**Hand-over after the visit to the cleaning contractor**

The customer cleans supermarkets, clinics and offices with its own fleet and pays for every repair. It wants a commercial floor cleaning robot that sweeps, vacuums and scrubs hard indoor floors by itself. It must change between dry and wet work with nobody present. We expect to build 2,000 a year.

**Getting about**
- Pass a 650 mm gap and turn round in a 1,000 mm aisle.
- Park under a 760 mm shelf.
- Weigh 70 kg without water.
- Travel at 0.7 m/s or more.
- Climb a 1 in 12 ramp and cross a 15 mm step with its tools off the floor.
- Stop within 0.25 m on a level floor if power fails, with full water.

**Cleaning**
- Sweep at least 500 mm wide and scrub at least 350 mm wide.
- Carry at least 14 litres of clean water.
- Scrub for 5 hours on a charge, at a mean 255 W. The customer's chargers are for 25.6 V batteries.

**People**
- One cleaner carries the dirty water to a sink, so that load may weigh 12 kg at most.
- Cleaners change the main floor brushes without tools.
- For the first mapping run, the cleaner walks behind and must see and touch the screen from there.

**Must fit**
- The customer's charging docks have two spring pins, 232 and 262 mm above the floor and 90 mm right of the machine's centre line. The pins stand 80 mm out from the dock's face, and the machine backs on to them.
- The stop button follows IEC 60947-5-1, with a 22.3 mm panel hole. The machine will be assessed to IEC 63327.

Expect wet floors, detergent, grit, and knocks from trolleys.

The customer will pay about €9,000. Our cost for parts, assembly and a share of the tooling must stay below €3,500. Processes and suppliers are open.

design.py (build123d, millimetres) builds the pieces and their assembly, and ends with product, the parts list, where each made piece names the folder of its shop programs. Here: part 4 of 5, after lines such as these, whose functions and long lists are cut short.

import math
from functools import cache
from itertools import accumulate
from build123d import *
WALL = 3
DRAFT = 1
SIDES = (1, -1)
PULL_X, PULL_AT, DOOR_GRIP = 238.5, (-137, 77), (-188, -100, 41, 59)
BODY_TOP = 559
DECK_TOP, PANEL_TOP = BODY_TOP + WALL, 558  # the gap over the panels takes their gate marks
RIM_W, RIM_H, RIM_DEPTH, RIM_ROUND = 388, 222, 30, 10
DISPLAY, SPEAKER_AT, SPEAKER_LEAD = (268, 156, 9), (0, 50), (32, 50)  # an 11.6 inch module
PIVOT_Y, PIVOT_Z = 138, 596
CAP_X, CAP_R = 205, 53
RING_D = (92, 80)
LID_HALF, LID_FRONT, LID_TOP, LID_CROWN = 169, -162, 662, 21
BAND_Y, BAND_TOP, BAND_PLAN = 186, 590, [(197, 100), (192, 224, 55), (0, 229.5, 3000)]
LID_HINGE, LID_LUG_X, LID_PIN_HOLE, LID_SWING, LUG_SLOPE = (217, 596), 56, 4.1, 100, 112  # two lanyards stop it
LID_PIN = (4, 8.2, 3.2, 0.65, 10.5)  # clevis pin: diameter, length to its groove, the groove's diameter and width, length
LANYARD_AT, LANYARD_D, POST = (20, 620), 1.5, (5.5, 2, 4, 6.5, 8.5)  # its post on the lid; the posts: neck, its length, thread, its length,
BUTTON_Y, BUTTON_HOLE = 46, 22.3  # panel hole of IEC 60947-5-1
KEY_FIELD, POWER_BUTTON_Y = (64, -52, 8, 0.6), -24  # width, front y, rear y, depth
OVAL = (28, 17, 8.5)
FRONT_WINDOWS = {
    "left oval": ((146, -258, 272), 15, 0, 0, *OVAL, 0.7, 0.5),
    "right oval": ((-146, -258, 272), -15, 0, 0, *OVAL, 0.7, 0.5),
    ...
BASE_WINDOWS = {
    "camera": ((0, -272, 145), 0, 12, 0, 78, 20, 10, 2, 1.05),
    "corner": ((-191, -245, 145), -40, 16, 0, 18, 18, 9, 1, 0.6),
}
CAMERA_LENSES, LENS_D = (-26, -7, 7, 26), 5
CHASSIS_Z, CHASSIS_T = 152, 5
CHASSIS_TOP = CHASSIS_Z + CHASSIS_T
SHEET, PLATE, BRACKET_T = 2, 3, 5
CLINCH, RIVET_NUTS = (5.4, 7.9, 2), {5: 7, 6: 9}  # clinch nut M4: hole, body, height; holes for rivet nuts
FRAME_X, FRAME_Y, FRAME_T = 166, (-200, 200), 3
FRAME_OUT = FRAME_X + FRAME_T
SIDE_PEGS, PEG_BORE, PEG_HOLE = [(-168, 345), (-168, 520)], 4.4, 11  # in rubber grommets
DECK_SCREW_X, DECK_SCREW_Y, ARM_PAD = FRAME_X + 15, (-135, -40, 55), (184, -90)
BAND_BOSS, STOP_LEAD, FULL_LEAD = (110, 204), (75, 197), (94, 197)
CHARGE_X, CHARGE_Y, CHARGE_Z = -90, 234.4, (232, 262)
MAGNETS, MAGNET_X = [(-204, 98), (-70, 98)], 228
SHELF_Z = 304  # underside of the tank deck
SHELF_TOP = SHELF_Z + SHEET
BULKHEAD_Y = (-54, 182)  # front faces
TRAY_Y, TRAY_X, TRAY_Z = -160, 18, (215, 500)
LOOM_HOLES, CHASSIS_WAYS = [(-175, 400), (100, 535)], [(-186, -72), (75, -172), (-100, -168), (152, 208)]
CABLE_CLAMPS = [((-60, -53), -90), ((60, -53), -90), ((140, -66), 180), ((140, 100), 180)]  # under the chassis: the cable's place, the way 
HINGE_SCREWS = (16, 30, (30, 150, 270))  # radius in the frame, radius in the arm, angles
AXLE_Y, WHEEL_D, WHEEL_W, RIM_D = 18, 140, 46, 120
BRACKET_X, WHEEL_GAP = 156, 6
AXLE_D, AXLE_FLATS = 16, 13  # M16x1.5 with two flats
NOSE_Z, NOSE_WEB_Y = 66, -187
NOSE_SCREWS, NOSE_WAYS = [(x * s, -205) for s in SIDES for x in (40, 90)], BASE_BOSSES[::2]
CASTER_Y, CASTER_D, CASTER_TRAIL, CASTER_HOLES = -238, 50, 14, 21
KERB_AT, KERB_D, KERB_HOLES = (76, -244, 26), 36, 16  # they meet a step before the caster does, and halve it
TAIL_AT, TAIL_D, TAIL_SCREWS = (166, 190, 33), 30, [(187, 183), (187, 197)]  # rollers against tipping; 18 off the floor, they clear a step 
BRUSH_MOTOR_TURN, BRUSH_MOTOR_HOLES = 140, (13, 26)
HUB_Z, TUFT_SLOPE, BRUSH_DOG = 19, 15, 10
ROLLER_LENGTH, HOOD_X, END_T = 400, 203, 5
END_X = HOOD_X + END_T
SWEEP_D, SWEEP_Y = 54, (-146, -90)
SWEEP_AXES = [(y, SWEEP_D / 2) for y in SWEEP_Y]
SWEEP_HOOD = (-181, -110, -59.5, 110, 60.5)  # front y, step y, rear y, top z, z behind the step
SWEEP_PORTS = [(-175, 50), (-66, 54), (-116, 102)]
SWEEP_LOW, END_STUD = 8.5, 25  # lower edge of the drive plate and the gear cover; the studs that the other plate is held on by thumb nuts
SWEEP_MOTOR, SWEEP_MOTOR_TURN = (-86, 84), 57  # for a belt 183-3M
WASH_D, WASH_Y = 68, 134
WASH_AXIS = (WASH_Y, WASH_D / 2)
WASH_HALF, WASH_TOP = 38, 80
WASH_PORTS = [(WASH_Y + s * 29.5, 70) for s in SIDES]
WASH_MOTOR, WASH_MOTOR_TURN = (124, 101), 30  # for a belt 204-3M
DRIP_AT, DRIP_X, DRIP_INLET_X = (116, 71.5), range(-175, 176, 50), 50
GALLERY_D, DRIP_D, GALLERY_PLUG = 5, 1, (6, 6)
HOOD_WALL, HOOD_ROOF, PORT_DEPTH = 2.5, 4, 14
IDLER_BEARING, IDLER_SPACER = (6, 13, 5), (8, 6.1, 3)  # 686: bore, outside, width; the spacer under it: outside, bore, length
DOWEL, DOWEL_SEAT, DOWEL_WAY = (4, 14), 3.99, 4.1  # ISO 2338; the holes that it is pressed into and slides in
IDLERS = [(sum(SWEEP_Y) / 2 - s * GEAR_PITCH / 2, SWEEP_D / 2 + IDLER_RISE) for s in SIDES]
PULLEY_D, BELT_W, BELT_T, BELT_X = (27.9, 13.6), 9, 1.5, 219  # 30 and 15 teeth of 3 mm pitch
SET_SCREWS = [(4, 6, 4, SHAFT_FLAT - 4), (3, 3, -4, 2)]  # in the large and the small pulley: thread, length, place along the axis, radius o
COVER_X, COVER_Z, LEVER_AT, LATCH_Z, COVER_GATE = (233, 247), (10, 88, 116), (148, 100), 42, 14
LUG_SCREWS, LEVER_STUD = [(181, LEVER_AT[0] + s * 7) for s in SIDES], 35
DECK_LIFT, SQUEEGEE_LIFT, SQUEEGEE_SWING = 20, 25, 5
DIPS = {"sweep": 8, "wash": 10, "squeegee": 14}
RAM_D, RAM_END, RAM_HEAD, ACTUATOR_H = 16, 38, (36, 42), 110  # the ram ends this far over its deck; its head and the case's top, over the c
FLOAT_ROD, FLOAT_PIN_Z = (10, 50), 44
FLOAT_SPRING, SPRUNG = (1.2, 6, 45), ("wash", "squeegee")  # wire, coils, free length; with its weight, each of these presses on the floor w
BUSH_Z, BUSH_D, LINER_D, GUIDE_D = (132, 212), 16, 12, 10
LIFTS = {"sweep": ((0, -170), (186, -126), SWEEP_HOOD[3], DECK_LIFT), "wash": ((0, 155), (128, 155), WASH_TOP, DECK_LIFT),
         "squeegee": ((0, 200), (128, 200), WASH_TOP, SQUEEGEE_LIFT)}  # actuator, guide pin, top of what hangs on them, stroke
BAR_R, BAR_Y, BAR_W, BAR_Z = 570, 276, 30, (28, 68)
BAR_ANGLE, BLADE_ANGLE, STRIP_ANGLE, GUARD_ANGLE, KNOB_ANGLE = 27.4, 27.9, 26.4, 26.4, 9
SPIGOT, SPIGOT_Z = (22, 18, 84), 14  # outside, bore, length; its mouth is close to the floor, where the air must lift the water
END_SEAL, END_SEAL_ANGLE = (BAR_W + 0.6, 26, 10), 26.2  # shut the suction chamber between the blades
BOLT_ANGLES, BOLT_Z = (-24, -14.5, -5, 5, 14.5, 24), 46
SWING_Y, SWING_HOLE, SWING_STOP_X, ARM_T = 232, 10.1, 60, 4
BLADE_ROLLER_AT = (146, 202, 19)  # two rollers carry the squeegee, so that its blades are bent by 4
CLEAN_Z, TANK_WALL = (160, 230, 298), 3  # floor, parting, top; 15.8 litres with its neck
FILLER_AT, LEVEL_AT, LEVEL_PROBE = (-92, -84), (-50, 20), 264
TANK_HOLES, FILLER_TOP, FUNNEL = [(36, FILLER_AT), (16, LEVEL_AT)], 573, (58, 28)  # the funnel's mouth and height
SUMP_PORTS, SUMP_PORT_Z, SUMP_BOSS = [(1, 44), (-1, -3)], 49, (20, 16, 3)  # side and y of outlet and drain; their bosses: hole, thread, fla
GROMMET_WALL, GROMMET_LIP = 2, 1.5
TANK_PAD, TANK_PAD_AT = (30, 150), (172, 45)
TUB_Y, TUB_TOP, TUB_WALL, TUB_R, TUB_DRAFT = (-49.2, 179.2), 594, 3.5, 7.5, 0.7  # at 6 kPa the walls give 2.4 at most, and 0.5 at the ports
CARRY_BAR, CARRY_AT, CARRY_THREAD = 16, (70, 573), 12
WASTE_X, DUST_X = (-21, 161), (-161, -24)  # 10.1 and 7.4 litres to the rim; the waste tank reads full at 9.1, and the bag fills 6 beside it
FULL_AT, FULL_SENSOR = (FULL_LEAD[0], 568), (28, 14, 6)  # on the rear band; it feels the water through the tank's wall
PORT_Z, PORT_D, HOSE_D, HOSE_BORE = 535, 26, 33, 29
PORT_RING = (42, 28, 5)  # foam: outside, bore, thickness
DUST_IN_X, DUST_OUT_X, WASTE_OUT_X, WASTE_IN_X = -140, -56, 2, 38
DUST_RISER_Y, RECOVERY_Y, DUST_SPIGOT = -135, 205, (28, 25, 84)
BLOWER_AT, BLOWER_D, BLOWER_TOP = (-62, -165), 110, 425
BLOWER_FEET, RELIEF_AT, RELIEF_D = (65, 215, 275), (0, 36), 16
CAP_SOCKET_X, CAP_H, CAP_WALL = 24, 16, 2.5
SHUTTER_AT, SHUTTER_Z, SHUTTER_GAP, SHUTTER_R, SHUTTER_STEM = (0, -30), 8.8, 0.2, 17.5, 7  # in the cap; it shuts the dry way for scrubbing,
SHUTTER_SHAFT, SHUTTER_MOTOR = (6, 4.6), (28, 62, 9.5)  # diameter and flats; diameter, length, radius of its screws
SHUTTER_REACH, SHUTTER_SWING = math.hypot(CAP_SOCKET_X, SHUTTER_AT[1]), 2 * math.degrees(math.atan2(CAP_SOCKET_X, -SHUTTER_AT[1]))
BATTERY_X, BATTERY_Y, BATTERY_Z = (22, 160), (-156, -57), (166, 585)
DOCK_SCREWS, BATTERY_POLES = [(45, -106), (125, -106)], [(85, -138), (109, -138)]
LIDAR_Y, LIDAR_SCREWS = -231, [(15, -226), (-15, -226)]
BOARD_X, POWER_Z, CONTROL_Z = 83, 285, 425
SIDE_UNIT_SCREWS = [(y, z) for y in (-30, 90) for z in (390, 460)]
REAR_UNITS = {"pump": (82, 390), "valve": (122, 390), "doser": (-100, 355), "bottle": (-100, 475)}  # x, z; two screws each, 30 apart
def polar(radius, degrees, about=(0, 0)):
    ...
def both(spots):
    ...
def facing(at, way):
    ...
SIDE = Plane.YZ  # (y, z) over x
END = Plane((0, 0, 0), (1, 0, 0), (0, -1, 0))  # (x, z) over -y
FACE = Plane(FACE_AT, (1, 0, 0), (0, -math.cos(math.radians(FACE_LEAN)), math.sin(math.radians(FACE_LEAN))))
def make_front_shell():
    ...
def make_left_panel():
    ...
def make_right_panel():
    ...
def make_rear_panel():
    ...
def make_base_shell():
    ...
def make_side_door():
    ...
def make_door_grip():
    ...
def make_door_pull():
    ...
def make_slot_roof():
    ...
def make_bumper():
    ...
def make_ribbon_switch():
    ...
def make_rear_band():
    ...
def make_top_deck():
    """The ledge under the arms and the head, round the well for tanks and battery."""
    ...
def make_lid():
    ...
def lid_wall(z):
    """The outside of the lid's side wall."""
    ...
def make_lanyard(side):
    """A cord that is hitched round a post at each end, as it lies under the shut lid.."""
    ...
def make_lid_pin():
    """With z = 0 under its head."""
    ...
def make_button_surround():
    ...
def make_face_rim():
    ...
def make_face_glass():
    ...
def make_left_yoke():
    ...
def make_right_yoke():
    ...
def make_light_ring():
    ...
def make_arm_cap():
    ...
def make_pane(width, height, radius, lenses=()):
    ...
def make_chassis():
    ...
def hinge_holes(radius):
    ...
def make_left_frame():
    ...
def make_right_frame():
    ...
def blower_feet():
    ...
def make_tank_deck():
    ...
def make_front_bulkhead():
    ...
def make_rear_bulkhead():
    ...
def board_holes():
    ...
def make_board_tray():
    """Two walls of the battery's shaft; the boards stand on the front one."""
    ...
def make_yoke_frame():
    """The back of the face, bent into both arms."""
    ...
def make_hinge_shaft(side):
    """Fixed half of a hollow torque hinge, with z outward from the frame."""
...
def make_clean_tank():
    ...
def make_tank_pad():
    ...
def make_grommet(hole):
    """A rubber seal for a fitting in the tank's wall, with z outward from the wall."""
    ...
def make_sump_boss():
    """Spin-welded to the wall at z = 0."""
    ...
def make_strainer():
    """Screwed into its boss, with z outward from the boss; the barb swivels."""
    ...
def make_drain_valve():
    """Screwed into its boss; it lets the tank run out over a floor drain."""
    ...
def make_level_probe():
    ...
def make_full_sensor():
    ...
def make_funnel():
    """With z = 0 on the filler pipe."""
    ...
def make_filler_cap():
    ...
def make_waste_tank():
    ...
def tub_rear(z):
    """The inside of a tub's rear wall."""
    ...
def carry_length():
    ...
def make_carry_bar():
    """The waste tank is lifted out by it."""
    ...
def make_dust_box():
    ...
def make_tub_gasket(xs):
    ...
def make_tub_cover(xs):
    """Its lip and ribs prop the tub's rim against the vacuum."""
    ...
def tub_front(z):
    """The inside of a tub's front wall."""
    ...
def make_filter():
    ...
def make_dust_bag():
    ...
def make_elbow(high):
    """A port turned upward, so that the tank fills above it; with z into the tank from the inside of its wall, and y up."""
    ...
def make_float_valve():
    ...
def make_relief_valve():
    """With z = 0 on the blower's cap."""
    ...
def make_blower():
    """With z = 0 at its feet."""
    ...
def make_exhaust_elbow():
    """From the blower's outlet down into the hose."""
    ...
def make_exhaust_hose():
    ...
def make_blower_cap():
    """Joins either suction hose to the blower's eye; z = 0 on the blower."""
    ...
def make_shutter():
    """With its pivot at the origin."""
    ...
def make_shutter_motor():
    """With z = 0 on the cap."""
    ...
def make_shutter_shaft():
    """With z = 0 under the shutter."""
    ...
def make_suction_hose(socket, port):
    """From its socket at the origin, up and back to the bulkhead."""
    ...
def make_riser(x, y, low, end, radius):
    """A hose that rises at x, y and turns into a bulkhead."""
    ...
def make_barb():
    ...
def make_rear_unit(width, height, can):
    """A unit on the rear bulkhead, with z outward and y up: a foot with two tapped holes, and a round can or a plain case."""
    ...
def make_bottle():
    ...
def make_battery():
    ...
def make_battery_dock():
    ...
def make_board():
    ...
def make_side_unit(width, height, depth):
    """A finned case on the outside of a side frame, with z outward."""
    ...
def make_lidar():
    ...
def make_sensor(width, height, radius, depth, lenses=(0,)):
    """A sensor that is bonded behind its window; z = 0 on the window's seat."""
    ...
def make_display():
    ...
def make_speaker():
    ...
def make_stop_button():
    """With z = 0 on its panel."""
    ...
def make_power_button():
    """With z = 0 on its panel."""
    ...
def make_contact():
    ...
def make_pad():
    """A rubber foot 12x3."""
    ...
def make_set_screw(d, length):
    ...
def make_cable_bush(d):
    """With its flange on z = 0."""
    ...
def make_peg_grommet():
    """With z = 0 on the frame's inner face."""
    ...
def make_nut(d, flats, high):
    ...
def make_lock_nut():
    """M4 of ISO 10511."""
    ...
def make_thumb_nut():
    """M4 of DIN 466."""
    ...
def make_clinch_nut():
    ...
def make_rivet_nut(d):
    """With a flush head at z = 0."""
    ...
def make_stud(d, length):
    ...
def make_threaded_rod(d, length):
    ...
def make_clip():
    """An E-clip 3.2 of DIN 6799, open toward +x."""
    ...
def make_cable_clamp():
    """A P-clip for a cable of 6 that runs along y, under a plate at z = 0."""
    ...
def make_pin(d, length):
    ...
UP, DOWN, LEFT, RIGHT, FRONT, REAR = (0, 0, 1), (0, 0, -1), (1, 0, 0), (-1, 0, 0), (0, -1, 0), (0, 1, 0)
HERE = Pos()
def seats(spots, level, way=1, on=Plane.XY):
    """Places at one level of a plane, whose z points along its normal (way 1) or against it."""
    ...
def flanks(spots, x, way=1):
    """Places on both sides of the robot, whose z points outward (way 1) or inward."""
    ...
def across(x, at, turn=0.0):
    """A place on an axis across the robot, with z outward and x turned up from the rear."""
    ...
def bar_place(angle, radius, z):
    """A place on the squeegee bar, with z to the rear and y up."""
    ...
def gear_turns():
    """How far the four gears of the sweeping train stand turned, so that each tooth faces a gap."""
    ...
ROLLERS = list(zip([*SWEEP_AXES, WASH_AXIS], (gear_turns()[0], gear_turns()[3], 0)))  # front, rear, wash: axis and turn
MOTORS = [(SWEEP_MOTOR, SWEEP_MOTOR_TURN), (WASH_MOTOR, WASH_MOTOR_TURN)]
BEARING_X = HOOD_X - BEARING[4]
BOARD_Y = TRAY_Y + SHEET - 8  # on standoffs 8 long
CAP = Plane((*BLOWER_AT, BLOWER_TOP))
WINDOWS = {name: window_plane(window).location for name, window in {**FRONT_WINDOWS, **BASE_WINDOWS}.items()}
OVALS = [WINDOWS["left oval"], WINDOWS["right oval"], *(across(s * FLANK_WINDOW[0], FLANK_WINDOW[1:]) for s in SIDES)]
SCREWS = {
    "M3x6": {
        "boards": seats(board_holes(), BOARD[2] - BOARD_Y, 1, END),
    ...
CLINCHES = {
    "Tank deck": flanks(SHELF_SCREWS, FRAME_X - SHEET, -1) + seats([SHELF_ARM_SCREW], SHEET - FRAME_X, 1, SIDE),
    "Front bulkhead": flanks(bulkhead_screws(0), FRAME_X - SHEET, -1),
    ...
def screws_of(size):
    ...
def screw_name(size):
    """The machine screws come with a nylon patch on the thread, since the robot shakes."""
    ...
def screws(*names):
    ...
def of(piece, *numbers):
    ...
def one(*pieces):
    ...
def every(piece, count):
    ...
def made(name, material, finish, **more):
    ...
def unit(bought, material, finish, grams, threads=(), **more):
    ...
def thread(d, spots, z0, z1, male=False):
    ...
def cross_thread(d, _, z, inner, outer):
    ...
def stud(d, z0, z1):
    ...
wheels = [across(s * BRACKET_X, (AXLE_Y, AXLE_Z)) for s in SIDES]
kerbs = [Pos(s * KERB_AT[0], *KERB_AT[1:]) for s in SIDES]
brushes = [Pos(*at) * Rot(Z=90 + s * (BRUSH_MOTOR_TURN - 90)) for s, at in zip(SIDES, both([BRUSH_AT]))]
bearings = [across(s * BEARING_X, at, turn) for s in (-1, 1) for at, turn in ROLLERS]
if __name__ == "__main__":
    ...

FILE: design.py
    caps = [across(s * (CAP_X - 2), (PIVOT_Y, PIVOT_Z)) for s in SIDES]
    covers = [Plane((s * END_X, WASH_Y, 0), (0, s, 0), (s, 0, 0)).location for s in SIDES]
    guides = [(at, lift[2]) for lift in LIFTS.values() for at in both([lift[1]])]
    guards = both([on_bar(GUARD_ANGLE)])
    rear_units = {name: Plane((x, BULKHEAD_Y[1] + SHEET, z), RIGHT, REAR).location for name, (x, z) in REAR_UNITS.items()}
    side_units = [across(s * FRAME_OUT, [(a + b) / 2 for a, b in zip(SIDE_UNIT_SCREWS[0], SIDE_UNIT_SCREWS[-1])]) for s in SIDES]
    # The last ring has no port: it holds the dust box against its seals.
    ports = seats([(x, PORT_Z) for x in (DUST_IN_X, DUST_OUT_X, WASTE_OUT_X)], -BULKHEAD_Y[0] - SHEET, -1, END) + seats([(WASTE_IN_X, PORT_Z), (sum(DUST_X) / 2, PORT_Z)], -BULKHEAD_Y[1], 1, END)
    blade_nuts = [bar_place(a, blade_radii(-1, 1)[0], BOLT_Z) * Rot(X=180) for a in BOLT_ANGLES]
    posts = flanks(hinge_holes(HINGE_SCREWS[0])[1:2], FRAME_X, -1) + flanks([LANYARD_AT], lid_wall(LANYARD_AT[1]) - WALL, -1)  # the first two are each hinge's third screw
    lid_pins = [across(s * (LID_LUG_X + 6.1), LID_HINGE, -90) for s in SIDES]
    tails = [facing((s * TAIL_AT[0], *TAIL_AT[1:]), (-s, 0, 0)) for s in SIDES]

    swings = [facing((x, SWING_Y, WASH_TOP - ARM_T), DOWN) for x in (0, SWING_STOP_X)]
    grommets = seats([at for _, at in TANK_HOLES], CLEAN_Z[2])
    outlet, drain = (port.location for port in sump_ports())
    blade_rollers = [facing((s * BLADE_ROLLER_AT[0], *BLADE_ROLLER_AT[1:]), (-s, 0, 0)) for s in SIDES]
    idlers = [across(-END_X, at) for at in IDLERS]
    floats = {name: Pos(*actuator, deck) for name, (actuator, _, deck, _) in LIFTS.items()}
    dowels = [place * facing((-DOWEL[1] / 2, 0, FLOAT_PIN_Z), LEFT) for place in floats.values()] + seats(WASH_PORTS, END_X, -1, SIDE)
    shutter = CAP.location * Pos(*SHUTTER_AT, SHUTTER_Z) * Rot(Z=90 + SHUTTER_SWING / 2)
    set_screws = [[across(-BELT_X, at, turn) * facing((flat + length, 0, z), LEFT) for at, turn in axes] for (_, length, z, flat), axes in zip(SET_SCREWS, (ROLLERS[1:], MOTORS))]
    big_bushes = seats(CHASSIS_WAYS, CHASSIS_TOP) + flanks(LOOM_HOLES[:1], FRAME_OUT) + seats(LOOM_HOLES[1:], FRAME_X, -1, SIDE)
    small_bushes = seats(NOSE_WAYS, NOSE_Z + PLATE) + seats([STOP_LEAD], BODY_TOP) + seats([SPEAKER_LEAD], -RIM_DEPTH - PLATE, -1, FACE) + seats([FULL_LEAD], BODY_TOP)
    buttons = [Pos(0, BUTTON_Y, LID_TOP - 7), Pos(0, POWER_BUTTON_Y, LID_TOP + 5 - KEY_FIELD[3])]
    (sweep_lift, *_), (wash_lift, *_), (squeegee_lift, *_) = LIFTS.values()

    assembly = Compound(children=[
        # Frame
        HERE * make_chassis(),  # Chassis-1
        HERE * make_left_frame(),  # Left frame-1
        HERE * make_right_frame(),  # Right frame-1
        HERE * make_tank_deck(),  # Tank deck-1
        HERE * make_front_bulkhead(),  # Front bulkhead-1
        HERE * make_rear_bulkhead(),  # Rear bulkhead-1
        HERE * make_board_tray(),  # Board tray-1
        *[place * make_clinch_nut() for places in CLINCHES.values() for place in places],  # Clinch nut
        # Covers
        HERE * make_base_shell(),  # Base shell-1
        HERE * make_bumper(),  # Bumper-1
        HERE * make_ribbon_switch(),  # Ribbon switch-1
        HERE * make_slot_roof(),  # Slot roof-1
        HERE * make_side_door(),  # Side door-1
        HERE * make_door_grip(),  # Door grip-1
        across(PULL_X, PULL_AT) * make_door_pull(),  # Door pull-1
        *[across(MAGNET_X, at) * make_pin(12, 3) for at in MAGNETS],  # Magnet
        *[across(MAGNET_X - 1.6, at) * make_tube(12, 6.4, 1.6) for at in MAGNETS],  # Magnet washer
        HERE * make_front_shell(),  # Front shell-1
        HERE * make_left_panel(),  # Left panel-1
        HERE * make_right_panel(),  # Right panel-1
        *[place * make_peg_grommet() for place in flanks(SIDE_PEGS, FRAME_X)],  # Peg grommet
        HERE * make_rear_panel(),  # Rear panel-1
        HERE * make_rear_band(),  # Rear band-1
        HERE * make_top_deck(),  # Top deck-1
        *[place * make_pad() for place in seats(both([ARM_PAD]), DECK_TOP, -1)],  # Arm pad
        HERE * make_lid(),  # Lid-1
        *[place * make_lid_pin() for place in lid_pins],  # Lid pin
        *[place * Pos(Z=-LID_PIN[1] - 0.62) * make_clip() for place in lid_pins],  # Lid clip
        *[place * make_shoulder_screw(*POST) for place in posts],  # Lanyard post
        *[place * make_nut(4, 7, 2.2) for place in flanks([LANYARD_AT], lid_wall(LANYARD_AT[1]))],  # Post nut
        HERE * make_lanyard(1),  # Left lanyard-1
        HERE * make_lanyard(-1),  # Right lanyard-1
        HERE * make_button_surround(),  # Button surround-1
        buttons[0] * make_stop_button(),  # Stop button-1
        buttons[1] * make_power_button(),  # Power button-1
        *[place * Pos(Z=-4 - wall) * make_nut(22, 28, 4) for place, wall in zip(buttons, (2.5, 2.5 - KEY_FIELD[3]))],  # Button nut
        # Face and yoke
        HERE * make_yoke_frame(),  # Yoke frame-1
        HERE * make_left_yoke(),  # Left yoke-1
        HERE * make_right_yoke(),  # Right yoke-1
        FACE.location * make_face_rim(),  # Face rim-1
        FACE.location * make_face_glass(),  # Face glass-1
        FACE.location * make_display(),  # Display-1
        seats([SPEAKER_AT], -RIM_DEPTH - PLATE, -1, FACE)[0] * make_speaker(),  # Speaker-1
        *[place * make_tube(RING_D[0] - 1, RING_D[1] + 1, 0.8) for place in caps],  # LED ring
        *[place * Pos(Z=0.8) * make_light_ring() for place in caps],  # Light ring
        *[place * make_arm_cap() for place in caps],  # Arm cap
        across(FRAME_OUT, (PIVOT_Y, PIVOT_Z)) * make_hinge_shaft(1),  # Left hinge shaft-1
        across(FRAME_OUT, (PIVOT_Y, PIVOT_Z)) * make_hinge_hub(1),  # Left hinge hub-1
        across(-FRAME_OUT, (PIVOT_Y, PIVOT_Z)) * make_hinge_shaft(-1),  # Right hinge shaft-1
        across(-FRAME_OUT, (PIVOT_Y, PIVOT_Z)) * make_hinge_hub(-1),  # Right hinge hub-1
        # Windows and sensors
        *[place * make_pane(*OVAL) for place in OVALS],  # Oval mesh
        *[WINDOWS[name] * make_pane(*FRONT_WINDOWS[name][4:7]) for name in ("left slit", "right slit")],  # Slit pane
        WINDOWS["square"] * make_pane(*FRONT_WINDOWS["square"][4:7]),  # Square pane-1
        WINDOWS["brow"] * make_pane(*FRONT_WINDOWS["brow"][4:7]),  # Brow pane-1
        WINDOWS["camera"] * make_pane(*BASE_WINDOWS["camera"][4:7], CAMERA_LENSES),  # Camera pane-1
        WINDOWS["corner"] * make_pane(*BASE_WINDOWS["corner"][4:7]),  # Corner pane-1
        *[place * make_sensor(*OVAL, 14, (-6, 6)) for place in OVALS],  # Ultrasonic sensor
        *[WINDOWS[name] * make_sensor(9, 22, 3, 14) for name in ("left slit", "right slit")],  # Line laser
        WINDOWS["square"] * make_sensor(26, 25, 4, 14),  # Laser camera-1
        WINDOWS["corner"] * make_sensor(18, 18, 9, 14),  # Edge laser-1
        WINDOWS["brow"] * make_sensor(54, 11, 5.5, 18, (-19, 19)),  # Upper camera-1
        WINDOWS["camera"] * make_sensor(78, 20, 10, 12, CAMERA_LENSES),  # Lower camera-1
        Pos(0, LIDAR_Y) * make_lidar(),  # Lidar-1
        # Running gear
        *[Pos(s * BRACKET_X, AXLE_Y) * Rot(Z=90 - s * 90) * make_wheel_bracket() for s in SIDES],  # Wheel bracket
        *[place * make_hub_stator() for place in wheels],  # Hub stator
        *[place * make_wheel_brake() for place in wheels],  # Wheel brake
        *[place * make_hub_rotor() for place in wheels],  # Hub rotor
        *[place * make_tyre() for place in wheels],  # Tyre
        *[place * Pos(Z=-BRACKET_T - 8) * make_nut(AXLE_D, 24, 8) for place in wheels],  # Axle nut
        HERE * make_nose_plate(),  # Nose plate-1
        Pos(0, CASTER_Y) * make_caster_plate(),  # Caster plate-1
        Pos(0, CASTER_Y) * make_caster_fork(),  # Caster fork-1
        Pos(0, CASTER_Y - CASTER_TRAIL, CASTER_D / 2) * make_caster_wheels(),  # Caster wheels-1
        *[place * make_kerb_fork() for place in kerbs],  # Kerb fork
        *[place * make_kerb_wheel() for place in kerbs],  # Kerb wheel
        *[Pos(s * TAIL_AT[0], TAIL_AT[1]) * Rot(Z=90 - s * 90) * make_tail_leg() for s in SIDES],  # Tail leg
        *[place * Pos(Z=0.2) * make_tail_roller() for place in tails],  # Tail roller
        *[place * make_shoulder_screw(6, 8, 5, 5, 10) for place in tails],  # Tail screw
        *[place * make_brush_motor() for place in brushes],  # Brush motor
        *[place * make_brush_shaft() for place in brushes],  # Brush shaft
        *[place * make_brush_hub() for place in brushes],  # Brush hub
        *[place * make_bristles() for place in brushes],  # Bristles
        # Roller decks
        HERE * make_sweep_hood(),  # Sweep hood-1
        Pos(DUST_IN_X, DUST_RISER_Y, SWEEP_HOOD[3] - HOOD_ROOF) * make_tube(*DUST_SPIGOT),  # Dust spigot-1
        Pos(-END_X) * make_sweep_drive_plate(),  # Sweep drive plate-1
        Pos(HOOD_X) * make_sweep_end_plate(),  # Sweep end plate-1
        *[place * make_threaded_rod(4, END_STUD) for place in seats(SWEEP_PORTS, HOOD_X - PORT_DEPTH + END_STUD, 1, SIDE)],  # End stud
        *[place * make_thumb_nut() for place in seats(SWEEP_PORTS, END_X, 1, SIDE)],  # Thumb nut
        HERE * make_gear_cover(),  # Gear cover-1
        HERE * make_debris_bin(),  # Debris bin-1
        HERE * make_wash_hood(),  # Wash hood-1
        Pos(DRIP_INLET_X, DRIP_AT[0], WASH_TOP) * make_barb(),  # Drip barb-1
        *[place * make_set_screw(*GALLERY_PLUG) for place in flanks([DRIP_AT], HOOD_X - 0.5)],  # Gallery plug
        Pos(-END_X) * make_wash_drive_plate(),  # Wash drive plate-1
        Pos(HOOD_X) * make_wash_end_plate(),  # Wash end plate-1
        HERE * make_cover_lug(),  # Cover lug-1
        covers[0] * make_wash_cover(),  # Wash cover-1
        covers[1] * make_belt_cover(),  # Belt cover-1
        *[place * Pos(0, LATCH_Z, COVER_X[1] - END_X) * make_wash_latch() for place in covers],  # Cover grip
        across(COVER_X[0], LEVER_AT) * make_cover_lever(),  # Cover lever-1
        *[place * make_bearing_outer() for place in bearings],  # Bearing outer ring
        *[place * make_bearing_inner() for place in bearings],  # Bearing inner ring
        *[place * make_drive_stub() for place in bearings[:3]],  # Drive stub
        *[place * Pos(Z=-BEARING_X) * make_roller(SWEEP_D, 6, 60) for place in bearings[:2]],  # Sweeping roller
        bearings[2] * Pos(Z=-BEARING_X) * make_roller(WASH_D, 12, 45),  # Wash roller-1
        *[across(-END_X - 1, at, turn) * make_roller_gear() for at, turn in ROLLERS[:2]],  # Roller gear
        *[across(-END_X - 1, at, turn) * make_idler_gear() for at, turn in zip(IDLERS, gear_turns()[1:3])],  # Idler gear
        *[place * make_tube(*IDLER_SPACER) for place in idlers],  # Idler spacer
        *[place * Pos(Z=IDLER_SPACER[2]) * make_idler_outer() for place in idlers],  # Idler outer ring
        *[place * Pos(Z=IDLER_SPACER[2]) * make_idler_inner() for place in idlers],  # Idler inner ring
        *[place * make_shoulder_screw(6, 8, 5, 5, 10) for place in idlers],  # Idler screw
        *[across(-BELT_X, at, turn) * make_roller_pulley() for at, turn in ROLLERS[1:]],  # Roller pulley
        *[across(-HOOD_X, at, turn) * make_motor_case() for at, turn in MOTORS],  # Motor case
        *[across(-HOOD_X, at, turn) * make_motor_rotor() for at, turn in MOTORS],  # Motor rotor
        *[across(-BELT_X, at, turn) * make_motor_pulley() for at, turn in MOTORS],  # Motor pulley
        *[place * make_set_screw(*SET_SCREWS[0][:2]) for place in set_screws[0]],  # Set screw M4
        *[place * make_set_screw(*SET_SCREWS[1][:2]) for place in set_screws[1]],  # Set screw M3
        HERE * make_belt(SWEEP_AXES[1], SWEEP_MOTOR),  # Sweep belt-1
        HERE * make_belt(WASH_AXIS, WASH_MOTOR),  # Wash belt-1
        # Lifts
        *[Pos(*at) * make_guide_housing() for at, _ in guides],  # Guide housing
        *[Pos(*at) * make_guide_bush() for at, _ in guides],  # Guide bush
        *[Pos(*at, CHASSIS_Z - 8) * make_nut(BUSH_D, 24, 8) for at, _ in guides],  # Guide nut
        *[Pos(*at, deck) * make_guide_pin(deck) for at, deck in guides[:2]],  # Short guide pin
        *[Pos(*at, deck) * make_guide_pin(deck) for at, deck in guides[2:]],  # Long guide pin
        Pos(*sweep_lift, CHASSIS_TOP) * make_actuator(DIPS["sweep"], DECK_LIFT),  # Sweep actuator-1
        Pos(*sweep_lift, CHASSIS_TOP) * make_actuator_rod(SWEEP_HOOD[3], DECK_LIFT),  # Sweep ram-1
        Pos(*wash_lift, CHASSIS_TOP) * make_actuator(DIPS["wash"], DECK_LIFT),  # Wash actuator-1
        Pos(*wash_lift, CHASSIS_TOP) * make_actuator_rod(WASH_TOP, DECK_LIFT),  # Wash ram-1
        Pos(*squeegee_lift, CHASSIS_TOP) * make_actuator(DIPS["squeegee"], SQUEEGEE_LIFT),  # Squeegee actuator-1
        Pos(*squeegee_lift, CHASSIS_TOP) * make_actuator_rod(WASH_TOP, SQUEEGEE_LIFT),  # Squeegee ram-1
        *[place * make_float_rod() for place in floats.values()],  # Float rod
        *[place * make_pin(*DOWEL) for place in dowels],  # Dowel pin
        *[floats[name] * make_float_spring() for name in SPRUNG],  # Float spring
        # Squeegee
        HERE * make_squeegee_carriage(),  # Squeegee carriage-1
        *[place * Pos(Z=0.2) * make_tail_roller() for place in blade_rollers],  # Blade roller
        *[place * make_shoulder_screw(6, 8, 5, 5, 10) for place in blade_rollers],  # Blade roller screw
        Pos(0, SWING_Y, BAR_Z[1] + 4.1) * make_tube(30, 10.3, 3.8),  # Thrust washer-1
        *[place * make_shoulder_screw(10, 8, 8, 9, 18) for place in swings],  # Swing screw
        *[place * Pos(Z=-ARM_T - 4) * make_nut(8, 13, 4) for place in swings],  # Jam nut
        HERE * make_squeegee_arm(),  # Squeegee arm-1
        *[Pos(*at, BAR_Z[1] + 4) * make_knob() for at in both([on_bar(KNOB_ANGLE)])],  # Knob
        HERE * make_squeegee_bar(),  # Squeegee bar-1
        Pos(*on_bar(0), SPIGOT_Z) * make_tube(*SPIGOT),  # Hose spigot-1
        *[Pos(*at, BAR_Z[1]) * make_rivet_nut(6) for at in both([on_bar(KNOB_ANGLE)])],  # Rivet nut M6
        *[Pos(*at, BAR_Z[1]) * make_rivet_nut(5) for at in guards],  # Rivet nut M5
        *[bar_place(s * END_SEAL_ANGLE, BAR_R, BAR_Z[0] - END_SEAL[1] / 2) * Rot(Y=-s * 90) * make_end_seal() for s in SIDES],  # End seal
        *[bar_place(s * BAR_ANGLE, BAR_R, sum(BAR_Z) / 2) * Rot(Y=-s * 90) * make_bar_plug() for s in SIDES],  # Bar plug
        HERE * make_front_blade(),  # Front blade-1
        HERE * make_rear_blade(),  # Rear blade-1
        HERE * make_clamp_strip(-1),  # Front strip-1
        HERE * make_clamp_strip(1),  # Rear strip-1
        *[place * make_lock_nut() for place in blade_nuts + seats(blower_feet(), SHELF_TOP + 5)],  # Lock nut
        *[Pos(*at, BAR_Z[1] + 0.2) * make_guard_roller() for at in guards],  # Guard roller
        *[Pos(*at, BAR_Z[1]) * make_shoulder_screw(6, 8, 5, 5, 10) for at in guards],  # Guard screw
        # Water and air
        *[place * make_tank_pad() for place in seats(both([TANK_PAD_AT]), CHASSIS_TOP)],  # Tank pad
        HERE * make_clean_tank(),  # Clean tank-1
        grommets[0] * make_grommet(TANK_HOLES[0][0]),  # Filler grommet-1
        grommets[1] * make_grommet(TANK_HOLES[1][0]),  # Probe grommet-1
        *[place * make_sump_boss() for place in (outlet, drain)],  # Sump boss
        outlet * Pos(Z=SUMP_BOSS[2]) * make_strainer(),  # Strainer-1
        drain * Pos(Z=SUMP_BOSS[2]) * make_drain_valve(),  # Drain valve-1
        Pos(*LEVEL_AT, CLEAN_Z[2] + GROMMET_LIP) * make_level_probe(),  # Level probe-1
        Pos(*FILLER_AT, CLEAN_Z[2] - 10) * make_tube(32, 28, FILLER_TOP - CLEAN_Z[2] + 10),  # Filler pipe-1
        Pos(*FILLER_AT, FILLER_TOP) * make_funnel(),  # Filler funnel-1
        Pos(*FILLER_AT, FILLER_TOP + FUNNEL[1]) * make_filler_cap(),  # Filler cap-1
        HERE * make_waste_tank(),  # Waste tank-1
        Plane((WASTE_OUT_X, tub_front(PORT_Z), PORT_Z), RIGHT, REAR).location * make_float_valve(),  # Float valve-1
        Plane((WASTE_IN_X, tub_rear(PORT_Z), PORT_Z), LEFT, FRONT).location * make_elbow(40),  # Inlet elbow-1
        Pos(FULL_AT[0], BAND_Y + (FULL_AT[1] - BODY_TOP + 3) * math.tan(math.radians(DRAFT)), FULL_AT[1]) * Rot(X=-DRAFT) * END.location * make_full_sensor(),  # Full sensor-1
        facing((CARRY_AT[0], sum(TUB_Y) / 2 - carry_length() / 2, CARRY_AT[1]), REAR) * make_carry_bar(),  # Carry bar-1
        HERE * make_tub_gasket(WASTE_X),  # Waste gasket-1
        HERE * make_tub_cover(WASTE_X),  # Waste cover-1
        HERE * make_dust_box(),  # Dust box-1
        facing((DUST_IN_X, tub_front(PORT_Z) - TUB_WALL + 0.3, PORT_Z), REAR) * make_tube(PORT_D, PORT_D - 4, 20),  # Bag spigot-1
        HERE * make_filter(),  # Filter-1
        HERE * make_dust_bag(),  # Dust bag-1
        HERE * make_tub_gasket(DUST_X),  # Dust gasket-1
        HERE * make_tub_cover(DUST_X),  # Dust cover-1
        *[place * make_tube(*PORT_RING) for place in ports],  # Port ring
        Pos(*BLOWER_AT, SHELF_TOP) * make_blower(),  # Blower-1
        *[place * make_stud(4, 12) for place in seats(blower_feet(), SHELF_Z)],  # Blower stud
        HERE * make_exhaust_elbow(),  # Exhaust elbow-1
        HERE * make_exhaust_hose(),  # Exhaust hose-1
        CAP.location * make_blower_cap(),  # Blower cap-1
        CAP.location * Pos(*SHUTTER_AT, CAP_H) * make_shutter_motor(),  # Shutter motor-1
        shutter * make_shutter_shaft(),  # Shutter shaft-1
        shutter * make_shutter(),  # Shutter-1
        shutter * Pos(Z=-0.5) * make_tube(7, 3.2, 0.5),  # Shutter washer-1
        CAP.location * Pos(*RELIEF_AT, CAP_H) * make_relief_valve(),  # Relief valve-1
        CAP.location * Pos(CAP_SOCKET_X, 0, CAP_H) * make_suction_hose(CAP_SOCKET_X, WASTE_OUT_X),  # Suction hose-1
        CAP.location * Pos(-CAP_SOCKET_X, 0, CAP_H) * make_suction_hose(-CAP_SOCKET_X, DUST_OUT_X),  # Filter hose-1
        HERE * make_riser(DUST_IN_X, DUST_RISER_Y, CHASSIS_TOP + 3, BULKHEAD_Y[0] + SHEET, 45),  # Dust hose-1
        HERE * make_riser(WASTE_IN_X, RECOVERY_Y, SHELF_Z, BULKHEAD_Y[1], 21),  # Recovery pipe-1
        Pos(WASTE_IN_X, RECOVERY_Y, SHELF_Z) * make_tube(HOSE_BORE + 0.4, 26, 16),  # Hose cuff-1
        rear_units["pump"] * make_rear_unit(30, 90, 34),  # Water pump-1
        rear_units["valve"] * make_rear_unit(24, 50, 26),  # Water valve-1
        rear_units["doser"] * make_rear_unit(30, 60, 30),  # Dosing pump-1
        rear_units["bottle"] * make_bottle(),  # Detergent bottle-1
        # Electrics
        HERE * make_battery(),  # Battery-1
        HERE * make_battery_dock(),  # Battery dock-1
        *[place * make_contact() for place in seats([(CHARGE_X, z) for z in CHARGE_Z], -CHARGE_Y, -1, END)],  # Charge contact
        *[Pos(*at, BATTERY_Z[0] - 6) * make_pin(8.05, 22) for at in BATTERY_POLES],  # Battery contact
        *[place * make_cable_bush(20) for place in big_bushes],  # Cable bush 20
        *[place * make_cable_bush(12) for place in small_bushes],  # Cable bush 12
        *[Pos(*at, CHASSIS_Z) * Rot(Z=way) * make_cable_clamp() for at, way in CABLE_CLAMPS],  # Cable clamp
        *[place * make_tube(4.2, 3, 8) for place in seats(board_holes(), -TRAY_Y - SHEET, 1, END)],  # Standoff
        Pos(BOARD_X, BOARD_Y, POWER_Z) * END.location * make_board(),  # Power board-1
        Pos(BOARD_X, BOARD_Y, CONTROL_Z) * END.location * make_board(),  # Cleaning board-1
        side_units[0] * make_side_unit(150, 100, 26),  # Computer-1
        side_units[1] * make_side_unit(150, 90, 24),  # Wheel driver-1
        # Screws
        *[screw for screw in screws_of("M3x6")],  # Screw M3x6, nylon lock patch
        *[screw for screw in screws_of("M4x6")],  # Screw M4x6, nylon lock patch
        *[screw for screw in screws_of("M4x8")],  # Screw M4x8, nylon lock patch
        *[screw for screw in screws_of("M4x10")],  # Screw M4x10, nylon lock patch
        *[screw for screw in screws_of("M4x16")],  # Screw M4x16, nylon lock patch
        *[screw for screw in screws_of("M4x20")],  # Screw M4x20, nylon lock patch
        *[screw for screw in screws_of("M4x45")],  # Screw M4x45, nylon lock patch
        *[screw for screw in screws_of("M5x8")],  # Screw M5x8, nylon lock patch
        *[screw for screw in screws_of("M5x10")],  # Screw M5x10, nylon lock patch
        *[screw for screw in screws_of("M5x12")],  # Screw M5x12, nylon lock patch
        *[screw for screw in screws_of("4.2x16")],  # Screw 4.2x16
    ])

    GREY, DARK, BLACK, ORANGE, SMOKE = "#b4b6c4 plastic", "#434a57 plastic", "#121214 plastic", "#ee8a22 plastic", "#7d7f88 plastic"
    STEEL, PAINT, ALU, STAINLESS = "mild steel S235", "#26282c paint", "aluminium 6063-T6", "stainless steel 304"
    HUB = "hub motor 24 V 150 W, 4.5 N m, with spring-applied brake 6 N m 10 W, Hall sensors, 1024 count encoder and PU tyre 140x46"
    CASTER, KERB = "twin-wheel swivel castor 50", "fixed castor 36"
    BRUSH = "DC gear motor 24 V 15 W, 30:1, 150 rpm, with Hall sensor"
    MOTOR = "brushless motor 42x120, 24 V 120 W, 0.6 N m, with Hall sensors and driver"
    FLANGED = "flanged ball bearing F608-2RS 8x22x7, stainless, clearance C3"
    IDLER = "ball bearing 686-2RS 6x13x5, stainless"
    GUIDE = "linear plain bearing 10x80, polymer in a flanged housing M16x1.5"
    FLAP = "DC gear motor 28, 24 V 2 W, 10 rpm, 0.3 N m, with end switches"
    TORQUE = "hollow torque hinge 12 N m with stops at 0 and 115 degrees, {} hand"

    ACTUATOR = "linear actuator 24 V 10 W, 200 N, stroke {}, {} long, self-locking, with end switches and slotted ram"
    SHOULDER = unit("shoulder screw 6x8 M5, low head, stainless, with nylon lock patch", STAINLESS, "stainless steel", 3, stud(5, 0, -5))
    REAR_FOOT = thread(4, [(0, s * 15) for s in SIDES], 0, 6.5)
    SIDE_FOOT = thread(4, [(a * 60, b * 35) for a in SIDES for b in SIDES], 0, 7)

    pieces = {}
    for names, material, finish in (
        (("Chassis", "Left frame", "Right frame", "Tank deck", "Front bulkhead", "Rear bulkhead", "Board tray", "Wheel bracket", "Tail leg", "Nose plate", "Yoke frame"), STEEL, PAINT),
        (("Front shell", "Left panel", "Right panel", "Rear panel", "Rear band", "Left yoke", "Right yoke", "Arm cap"), "PC-ABS", GREY),
        (("Base shell", "Side door"), "ABS", DARK),
        (("Slot roof", "Top deck", "Button surround", "Blower cap"), "ABS", BLACK),
        (("Wash cover", "Belt cover", "Gear cover"), "ABS", "#33363f plastic"),
        (("Door grip", "Cover grip"), "ABS", ORANGE),
        (("Guard roller",), "PA6", ORANGE),
        (("Brush hub",), "PA6", BLACK),
        (("Lid",), "PC-ABS", SMOKE),
        (("Face rim",), "PC-ABS", "#77767a plastic"),
        (("Light ring",), "PC", "#3060ff plastic"),
        (("Bumper",), "TPU", BLACK),
        (("Slit pane", "Square pane", "Brow pane", "Camera pane", "Corner pane"), "acrylic", BLACK),
        (("Sweep hood", "Wash hood", "Dust spigot", "Squeegee bar", "Hose spigot"), ALU, "#26282c paint"),
        (("Sweep drive plate", "Sweep end plate", "Wash drive plate", "Wash end plate", "Carry bar"), "aluminium 6061-T6", "aluminium"),
        (("Squeegee carriage", "Squeegee arm", "Front strip", "Rear strip", "Cover lug", "Shutter", "Float spring"), STAINLESS, "stainless steel"),
        (("Drive stub", "Short guide pin", "Long guide pin", "Float rod"), "stainless steel 303", "stainless steel"),
        (("Roller gear",), "sintered stainless steel", "stainless steel"),
        (("Idler gear",), "acetal (POM)", "white plastic"),
        (("Front blade", "Rear blade"), "rubber NBR", "#2f6f8a rubber"),
        (("Tank pad",), "rubber NBR", "black rubber"),
        (("Clean tank",), "HDPE", "#dfe6ea plastic"),
        (("Waste tank", "Dust box", "Debris bin"), "PP", "#6b7078 plastic"),
        (("Waste cover", "Dust cover"), "ABS", "#6b7078 plastic"),
        (("Waste gasket", "Dust gasket", "Port ring", "End seal"), "foam", "black rubber"),
        (("Power board", "Cleaning board"), "FR4", "green"),
    ):
        for name in names:
            pieces |= made(name, material, finish)
    pieces |= {screw_name(size): {"bought": ("ISO7380 " if size[0] == "M" else "TAPPING ") + size} for size in SCREWS}
    pieces |= {
        "Magnet": {"bought": "MAGNET 12x3"},
        "Magnet washer": {"bought": "ISO7089 M6"},
        "Arm pad": {"bought": "FOOT 12x3"},
        "Lid pin": unit("clevis pin 4x10.5, grooved for a clip, stainless", STAINLESS, "stainless steel", 1.2),
        "Lid clip": {"bought": "DIN6799 3.2"},
        **{f"{hand} lanyard": unit(f"braided HMPE cord {LANYARD_D}, 2 kN", "fabric", "black fabric", 1) for hand in ("Left", "Right")},
        "Lanyard post": unit("shoulder screw 5.5x2 M4, low head, stainless, with nylon lock patch", STAINLESS, "stainless steel", 2, stud(4, 0, -POST[3])),
        "Post nut": {"bought": "ISO4035 M4"},
        "Axle nut": {"bought": "ISO4035 M16x1.5"},
        "Guide nut": {"bought": "ISO4035 M16x1.5"},
        "Thumb nut": {"bought": "DIN466 M4"},
        "End stud": {"bought": f"ROD M4x{END_STUD}"},  # fitted with thread locker
        "Dowel pin": {"bought": "ISO2338 4x14"},
        "Shutter washer": {"bought": "ISO7089 M3"},
        "Peg grommet": unit("rubber grommet 7x11", "rubber EPDM", "black rubber", 0.5),
        "Jam nut": {"bought": "ISO4035 M8"},
        "Lock nut": {"bought": "ISO10511 M4"},
        "Clinch nut": {"bought": "CLINCH M4"},
        "Blower stud": {"bought": "STUD M4x12"},
        **{f"Rivet nut M{d}": unit(f"rivet nut M{d}, flush head, knurled, stainless", STAINLESS, "stainless steel", 2, thread(d, [(0, 0)], 0, -11)) for d in RIVET_NUTS},
        "Gallery plug": {"bought": "ISO4026 M6x6"},  # fitted with thread sealant
        "Cable clamp": unit("cable clamp, P-clip 6", "PA6", BLACK, 1),
        "Set screw M4": {"bought": "ISO4026 M4x6"},
        "Set screw M3": {"bought": "ISO4026 M3x3"},
        "Cable bush 20": unit("snap bush 20, a grommet for cables", "PA6", BLACK, 1),
        "Cable bush 12": unit("snap bush 12, a grommet for cables", "PA6", BLACK, 0.5),
        "Battery contact": unit("power contact pin 8, 60 A, silver-plated", "brass", "silver", 10),
        "Standoff": {"bought": "STANDOFF M3x8"},
        "Door pull": unit("flush pull 14", "ABS", BLACK, 1),
        "Stop button": unit("emergency stop button 22, two breaking contacts, 24 V 3 A, twist to release", "PA6", "#d0201c plastic", 45, stud(22, 0, -14)),
        "Power button": unit("latching push button 22, sealed, 30 V 1 A", "PA6", BLACK, 15, stud(22, 0, -12)),
        "Ribbon switch": unit("safety ribbon switch 8x4, 380 long, with 8k2 end resistor, self-adhesive", "rubber EPDM", "black rubber", 20),
        "Button nut": unit("panel nut M22x1.5", "PA6", BLACK, 2, thread(22, [(0, 0)], 0, 4)),
        "Face glass": unit("toughened touch glass 362x195x3, printed black", "glass", "#050506 plastic", 470),
        "Display": unit("display module 11.6 inch, 12 V 8 W, with its board", "steel", BLACK, 420),
        "Speaker": unit("speaker 40, 4 ohm 3 W", "steel", BLACK, 28),
        "LED ring": unit("LED ring 91, blue, 12 V 1 W", "FR4", "#3060ff plastic", 4),
        **{f"{hand} hinge shaft": unit(TORQUE.format(hand.lower()), "steel", "zinc steel", 90, thread(4, [polar(HINGE_SCREWS[0], s * a) for a in HINGE_SCREWS[2]], 0, 5.2))
           for hand, s in (("Left", 1), ("Right", -1))},
        **{f"{hand} hinge hub": unit(TORQUE.format(hand.lower()), "steel", "zinc steel", 180, thread(4, [polar(HINGE_SCREWS[1], s * a) for a in HINGE_SCREWS[2]], 7, 12))
           for hand, s in (("Left", 1), ("Right", -1))},
        "Oval mesh": unit("acoustic mesh 28x17, self-adhesive", "PET", BLACK, 0.5),
        "Ultrasonic sensor": unit("ultrasonic range sensor 5 V 0.1 W", "ABS", BLACK, 10),
        "Line laser": unit("line laser module, class 1, 5 V 0.3 W", "aluminium", BLACK, 7),
        "Laser camera": unit("line laser module with camera, class 1, 5 V 1 W", "aluminium", BLACK, 18),
        "Edge laser": unit("line laser edge sensor, class 1, 5 V 0.5 W", "aluminium", BLACK, 8),
        "Upper camera": unit("stereo camera module 54, USB 5 V 2 W", "aluminium", BLACK, 25),
        "Lower camera": unit("stereo depth camera 78, USB 5 V 3 W", "aluminium", BLACK, 45),
        "Lidar": unit("lidar 25 m, class 1, 12 V 3 W", "PC", BLACK, 130, thread(4, [(x, y - LIDAR_Y) for x, y in LIDAR_SCREWS], CHASSIS_TOP, CHASSIS_TOP + 9)),
        "Hub stator": unit(HUB, "steel", "zinc steel", 1700, stud(AXLE_D, -13, 0)),
        "Wheel brake": unit(HUB, "steel", "zinc steel", 550),
        "Hub rotor": unit(HUB, "aluminium", PAINT, 1100),
        "Tyre": unit(HUB, "TPU", "#2a2b2e rubber", 280),
        "Caster plate": unit(CASTER, "steel", PAINT, 120, thread(5, [(x, y - CASTER_Y) for x, y in caster_screws()], NOSE_Z, NOSE_Z - 4)),
        "Caster fork": unit(CASTER, "steel", PAINT, 120),
        "Caster wheels": unit(CASTER, "PA6", BLACK, 95),
        "Kerb fork": unit(KERB, "steel", PAINT, 75, thread(5, [(0, s * KERB_HOLES) for s in SIDES], NOSE_Z - KERB_AT[2], NOSE_Z - KERB_AT[2] - 4)),
        "Kerb wheel": unit(KERB, "PA6", BLACK, 25),
        "Brush motor": unit(BRUSH, "zinc", PAINT, 230, thread(4, [(x, 0) for x in BRUSH_MOTOR_HOLES], NOSE_Z, NOSE_Z - 10)),
        "Brush shaft": unit(BRUSH, "steel", "steel", 12, thread(4, [(0, 0)], HUB_Z + 5, HUB_Z + 15)),
        "Bristles": unit("side brush 196, twelve nylon tufts", "PA6", "#1c1a1a plastic", 18),
        "Drip barb": unit("hose barb M5 for 6 tube", "brass", "brass", 4, stud(5, 0, -4)),
        "Cover lever": unit(f"clamping lever M4x{LEVER_STUD}", "PA6", ORANGE, 9, stud(4, 0, -LEVER_STUD)),
        "Bearing outer ring": unit(FLANGED, "stainless steel 420", "stainless steel", 10),
        "Bearing inner ring": unit(FLANGED, "stainless steel 420", "stainless steel", 4),
        "Sweeping roller": unit("roller brush 54x400, nylon tufts on a PP core", "PP", "#2a2a2c plastic", 420),
        "Wash roller": unit("scrubbing roller 68x400, nylon tufts on a PP core", "PP", "#c9ccd2 plastic", 760),
        "Idler screw": SHOULDER,
        "Idler spacer": unit("spacer 6x8x3, stainless", STAINLESS, "stainless steel", 0.5),
        "Idler outer ring": unit(IDLER, "stainless steel 420", "stainless steel", 1.8),
        "Idler inner ring": unit(IDLER, "stainless steel 420", "stainless steel", 1),
        "Blade roller screw": SHOULDER,
        "Guard screw": SHOULDER,
        "Tail screw": SHOULDER,
        **{name: unit("nylon roller 30, bore 6", "PA6", BLACK, 6) for name in ("Tail roller", "Blade roller")},
        "Swing screw": unit("shoulder screw 10x8 M8, low head, stainless", STAINLESS, "stainless steel", 12, stud(8, 0, -9)),
        "Thrust washer": unit("thrust washer 10x30x3.8", "acetal (POM)", "white plastic", 3),
        "Roller pulley": unit("timing pulley 30-3M-9, D bore 8", "aluminium", "aluminium", 16, cross_thread(*SET_SCREWS[0], PULLEY_D[0] / 2)),
        "Motor pulley": unit("timing pulley 15-3M-9, D bore 5", "aluminium", "aluminium", 5, cross_thread(*SET_SCREWS[1], 5.5)),
        "Motor case": unit(MOTOR, "steel", PAINT, 740, thread(4, motor_screws((0, 0), 0), 0, -8)),
        "Motor rotor": unit(MOTOR, "steel", "steel", 330),
        "Sweep belt": unit("timing belt 183-3M-9", "rubber CR", "black rubber", 5),
        "Wash belt": unit("timing belt 204-3M-9", "rubber CR", "black rubber", 5),
        "Guide housing": unit(GUIDE, "aluminium", "aluminium", 21, stud(BUSH_D, BUSH_Z[0], CHASSIS_Z)),
        "Guide bush": unit(GUIDE, "acetal (POM)", "#d8c98a plastic", 4),
        **{f"{name.title()} {part}": unit(ACTUATOR.format(DIPS[name] + stroke, CHASSIS_TOP + ACTUATOR_H - deck - RAM_END), *look) for name, (_, _, deck, stroke) in LIFTS.items()
           for part, look in (("actuator", ("aluminium", PAINT, 280)), ("ram", (STAINLESS, "stainless steel", 80)))},
        "Knob": unit("star knob 32, M6x10", "PA6", BLACK, 16, stud(6, 0, -10)),
        "Bar plug": unit("tube plug 40x30x3", "LDPE", ORANGE, 5),
        "Sump boss": unit("spin-weld tank boss M16x1.5", "HDPE", "white plastic", 2, thread(SUMP_BOSS[1], [(0, 0)], SUMP_BOSS[2], -5)),
        "Strainer": unit("tank outlet M16x1.5 with seal, strainer and swivel barb", "PP", "white plastic", 6, stud(SUMP_BOSS[1], 0, -8)),
        "Drain valve": unit("solenoid drain valve M16x1.5 with seal, bore 6, 24 V 4 W, normally shut", "PP", BLACK, 45, stud(SUMP_BOSS[1], 0, -8)),
        "Level probe": unit(f"level probe {LEVEL_PROBE}, 3.3 V 0.05 W", "PP", "white plastic", 30),
        "Full sensor": unit("capacitive level switch 28x14, 3.3 V 0.05 W, self-adhesive", "ABS", BLACK, 4),
        "Filler pipe": unit("PE pipe 32x2", "HDPE", BLACK, 50),
        "Filler funnel": unit("filler neck 58 for pipe 32", "HDPE", BLACK, 14),
        "Filler cap": unit("push-on cap 58, vented", "LDPE", "#2f6f8a plastic", 9),
        **{f"{name} grommet": unit(f"tank grommet {d - 2 * GROMMET_WALL}x{d}", "rubber EPDM", "black rubber", 2) for name, (d, _) in zip(("Filler", "Probe"), TANK_HOLES)},
        "Float valve": unit("float shut-off elbow with mesh cage, 26", "PP", "white plastic", 16),
        "Inlet elbow": unit("PP elbow 26", "PP", "white plastic", 10),
        "Bag spigot": unit("PP pipe 26x2", "PP", "white plastic", 3),
        "Hose cuff": unit("hose cuff 26x29", "rubber EPDM", "black rubber", 3),
        "Relief valve": unit("vacuum relief valve 16, opens at 8 kPa", "ABS", BLACK, 6),
        "Filter": unit("HEPA filter H13 in a gasketed frame", "PP", "white plastic", 160),
        "Dust bag": unit("dust bag 8 L with collar", "felt", "white fabric", 60),
        "Blower": unit("brushless bypass blower 24 V 300 W, 23.5 kPa, tangential outlet 29, with driver", "aluminium", PAINT, 1400),
        "Exhaust elbow": unit("PVC elbow 29, socket and spigot", "PVC", "#55585e plastic", 20),
        "Exhaust hose": unit("suction hose 29, wire-reinforced PU, 250 long", "TPU", "#55585e plastic", 55),
        "Shutter motor": unit(FLAP, "steel", "zinc steel", 130, thread(3, both([(SHUTTER_MOTOR[2], 0)]), 0, 5)),
        "Shutter shaft": unit(FLAP, STAINLESS, "stainless steel", 5, thread(3, [(0, 0)], 0.1, 7)),
        "Suction hose": unit("suction hose 29, wire-reinforced PU, 170 long", "TPU", "#55585e plastic", 40),
        "Filter hose": unit("suction hose 29, wire-reinforced PU, 165 long", "TPU", "#55585e plastic", 40),
        "Dust hose": unit("suction hose 29, wire-reinforced PU, 440 long", "TPU", "#55585e plastic", 100),
        "Recovery pipe": unit("pipe 33x2 with elbow", "PVC", "#55585e plastic", 65),
        "Water pump": unit("diaphragm pump 24 V 10 W, 0.3 L/min", "PP", BLACK, 240, REAR_FOOT),
        "Water valve": unit("solenoid valve 24 V 4 W, normally shut", "PP", BLACK, 110, REAR_FOOT),
        "Dosing pump": unit("peristaltic pump 24 V 3 W", "PP", BLACK, 130, REAR_FOOT),
        "Detergent bottle": unit("detergent bottle 0.2 L with cradle and side filler", "HDPE", "white plastic", 70, REAR_FOOT),
        "Battery": unit("LiFePO4 battery 25.6 V 50 Ah with management board, protection, thermistor and 60 A fuse", "ABS", "#2b2d31 plastic", 11000),
        "Battery dock": unit("blind-mate battery socket, 60 A, with data contacts in its guide", "PA6-GF30", BLACK, 170),
        "Charge contact": unit("charging contact 20, 30 A, nickel-plated", "brass", "nickel", 14),
        "Computer": unit("navigation computer 12 V 25 W with Wi-Fi, 4G and inertial sensor", "aluminium", PAINT, 650, SIDE_FOOT),
        "Wheel driver": unit("dual hub motor driver 24 V 2x15 A, CAN, safe torque off, quick-stop input", "aluminium", PAINT, 480, SIDE_FOOT),
    }

    def roller(k, *more):
        return [*of("Bearing inner ring", k, k + 3), *of("Drive stub", k), *more]

    bodies = {
        "frame": one("Chassis"),
        **{f"{hand} wheel": of("Hub rotor", k) + of("Tyre", k) for k, hand in ((1, "left"), (2, "right"))},
        **{f"{hand} kerb roller": of("Kerb wheel", k) for k, hand in ((1, "left"), (2, "right"))},
        **{f"{hand} brush": of("Brush shaft", k) + of("Brush hub", k) + of("Bristles", k) + screws(f"{hand} brush") for k, hand in ((1, "left"), (2, "right"))},
        **{f"{hand} guard": of("Guard roller", k) for k, hand in ((1, "left"), (2, "right"))},
        **{f"{hand} tail roller": of("Tail roller", k) for k, hand in ((1, "left"), (2, "right"))},
        "caster swivel": one("Caster fork"),
        "caster wheels": one("Caster wheels"),
        **{f"{hand} blade roller": of("Blade roller", k) for k, hand in ((1, "left"), (2, "right"))},
        **{f"{name} lift": one(f"{name.title()} ram") for name in LIFTS},
        "shutter": one("Shutter", "Shutter shaft", "Shutter washer") + screws("shutter"),
        "sweep float": one("Sweep hood", "Dust spigot", "Sweep drive plate", "Sweep end plate", "Gear cover", "Debris bin", "Motor case", "Sweep belt", "Float rod", "Dowel pin")
        + of("Bearing outer ring", 1, 2, 4, 5) + every("Idler screw", 2) + every("Idler spacer", 2) + every("Idler inner ring", 2) + every("Short guide pin", 2)
        + every("End stud", 3) + every("Thumb nut", 3) + screws("sweep motor", "gear cover", "sweep drive plate", "sweep lift"),
        "front roller": roller(1, "Sweeping roller-1", "Roller gear-1"),
        "rear roller": roller(2, "Sweeping roller-2", "Roller gear-2", "Roller pulley-1", "Set screw M4-1"),
        "front idler": of("Idler gear", 1) + of("Idler outer ring", 1),
        "rear idler": of("Idler gear", 2) + of("Idler outer ring", 2),
        "sweep motor": one("Motor rotor", "Motor pulley", "Set screw M3"),
        "wash float": one("Wash hood", "Drip barb", "Wash drive plate", "Wash end plate", "Wash cover", "Belt cover", "Cover lever", "Cover lug", "Wash belt", "Float spring")
        + of("Motor case", 2) + every("Cover grip", 2) + every("Gallery plug", 2) + of("Float rod", 2) + of("Dowel pin", 2, 4, 5)
        + of("Bearing outer ring", 3, 6) + of("Long guide pin", 1, 2) + screws("wash motor", "belt cover", "wash cover", "cover lug", "wash lift"),
        "wash roller": roller(3, "Wash roller-1", "Roller pulley-2", "Set screw M4-2"),
        "wash motor": of("Motor rotor", 2) + of("Motor pulley", 2) + of("Set screw M3", 2),
        "squeegee float": one("Squeegee carriage", "Thrust washer") + every("Swing screw", 2) + every("Jam nut", 2) + of("Long guide pin", 3, 4) + every("Blade roller screw", 2)
        + of("Float rod", 3) + of("Dowel pin", 3) + of("Float spring", 2) + screws("squeegee lift"),
        "squeegee swing": one("Squeegee arm", "Squeegee bar", "Hose spigot", "Front blade", "Rear blade", "Front strip", "Rear strip") + every("Knob", 2) + every("Bar plug", 2) + every("Guard screw", 2)
        + every("Lock nut", 6) + every("Rivet nut M6", 2) + every("Rivet nut M5", 2) + every("End seal", 2) + screws("blades"),
        "yoke": one("Yoke frame", "Left yoke", "Right yoke", "Face rim", "Face glass", "Display", "Speaker", "Left hinge hub", "Right hinge hub") + every("LED ring", 2) + every("Light ring", 2)
        + every("Arm cap", 2) + of("Cable bush 12", 4) + screws("hinge hubs", "rim", "arms"),
        "lid": one("Lid", "Button surround", "Stop button", "Power button") + every("Button nut", 2) + of("Lanyard post", 3, 4) + every("Post nut", 2),
    }

    def joined(how, *pairs):
        return [[copy, host, how] for copies, host in pairs for copy in copies]

    front_glazing = [("Oval mesh-1", "Ultrasonic sensor-1", "left oval"), ("Oval mesh-2", "Ultrasonic sensor-2", "right oval"), ("Slit pane-1", "Line laser-1", "left slit"),
                     ("Slit pane-2", "Line laser-2", "right slit"), ("Square pane-1", "Laser camera-1", "square"), ("Brow pane-1", "Upper camera-1", "brow")]
    base_glazing = [("Camera pane-1", "Lower camera-1", "camera"), ("Corner pane-1", "Edge laser-1", "corner")]
    bearing_plates = one("Sweep drive plate", "Sweep drive plate", "Wash drive plate", "Sweep end plate", "Sweep end plate", "Wash end plate")
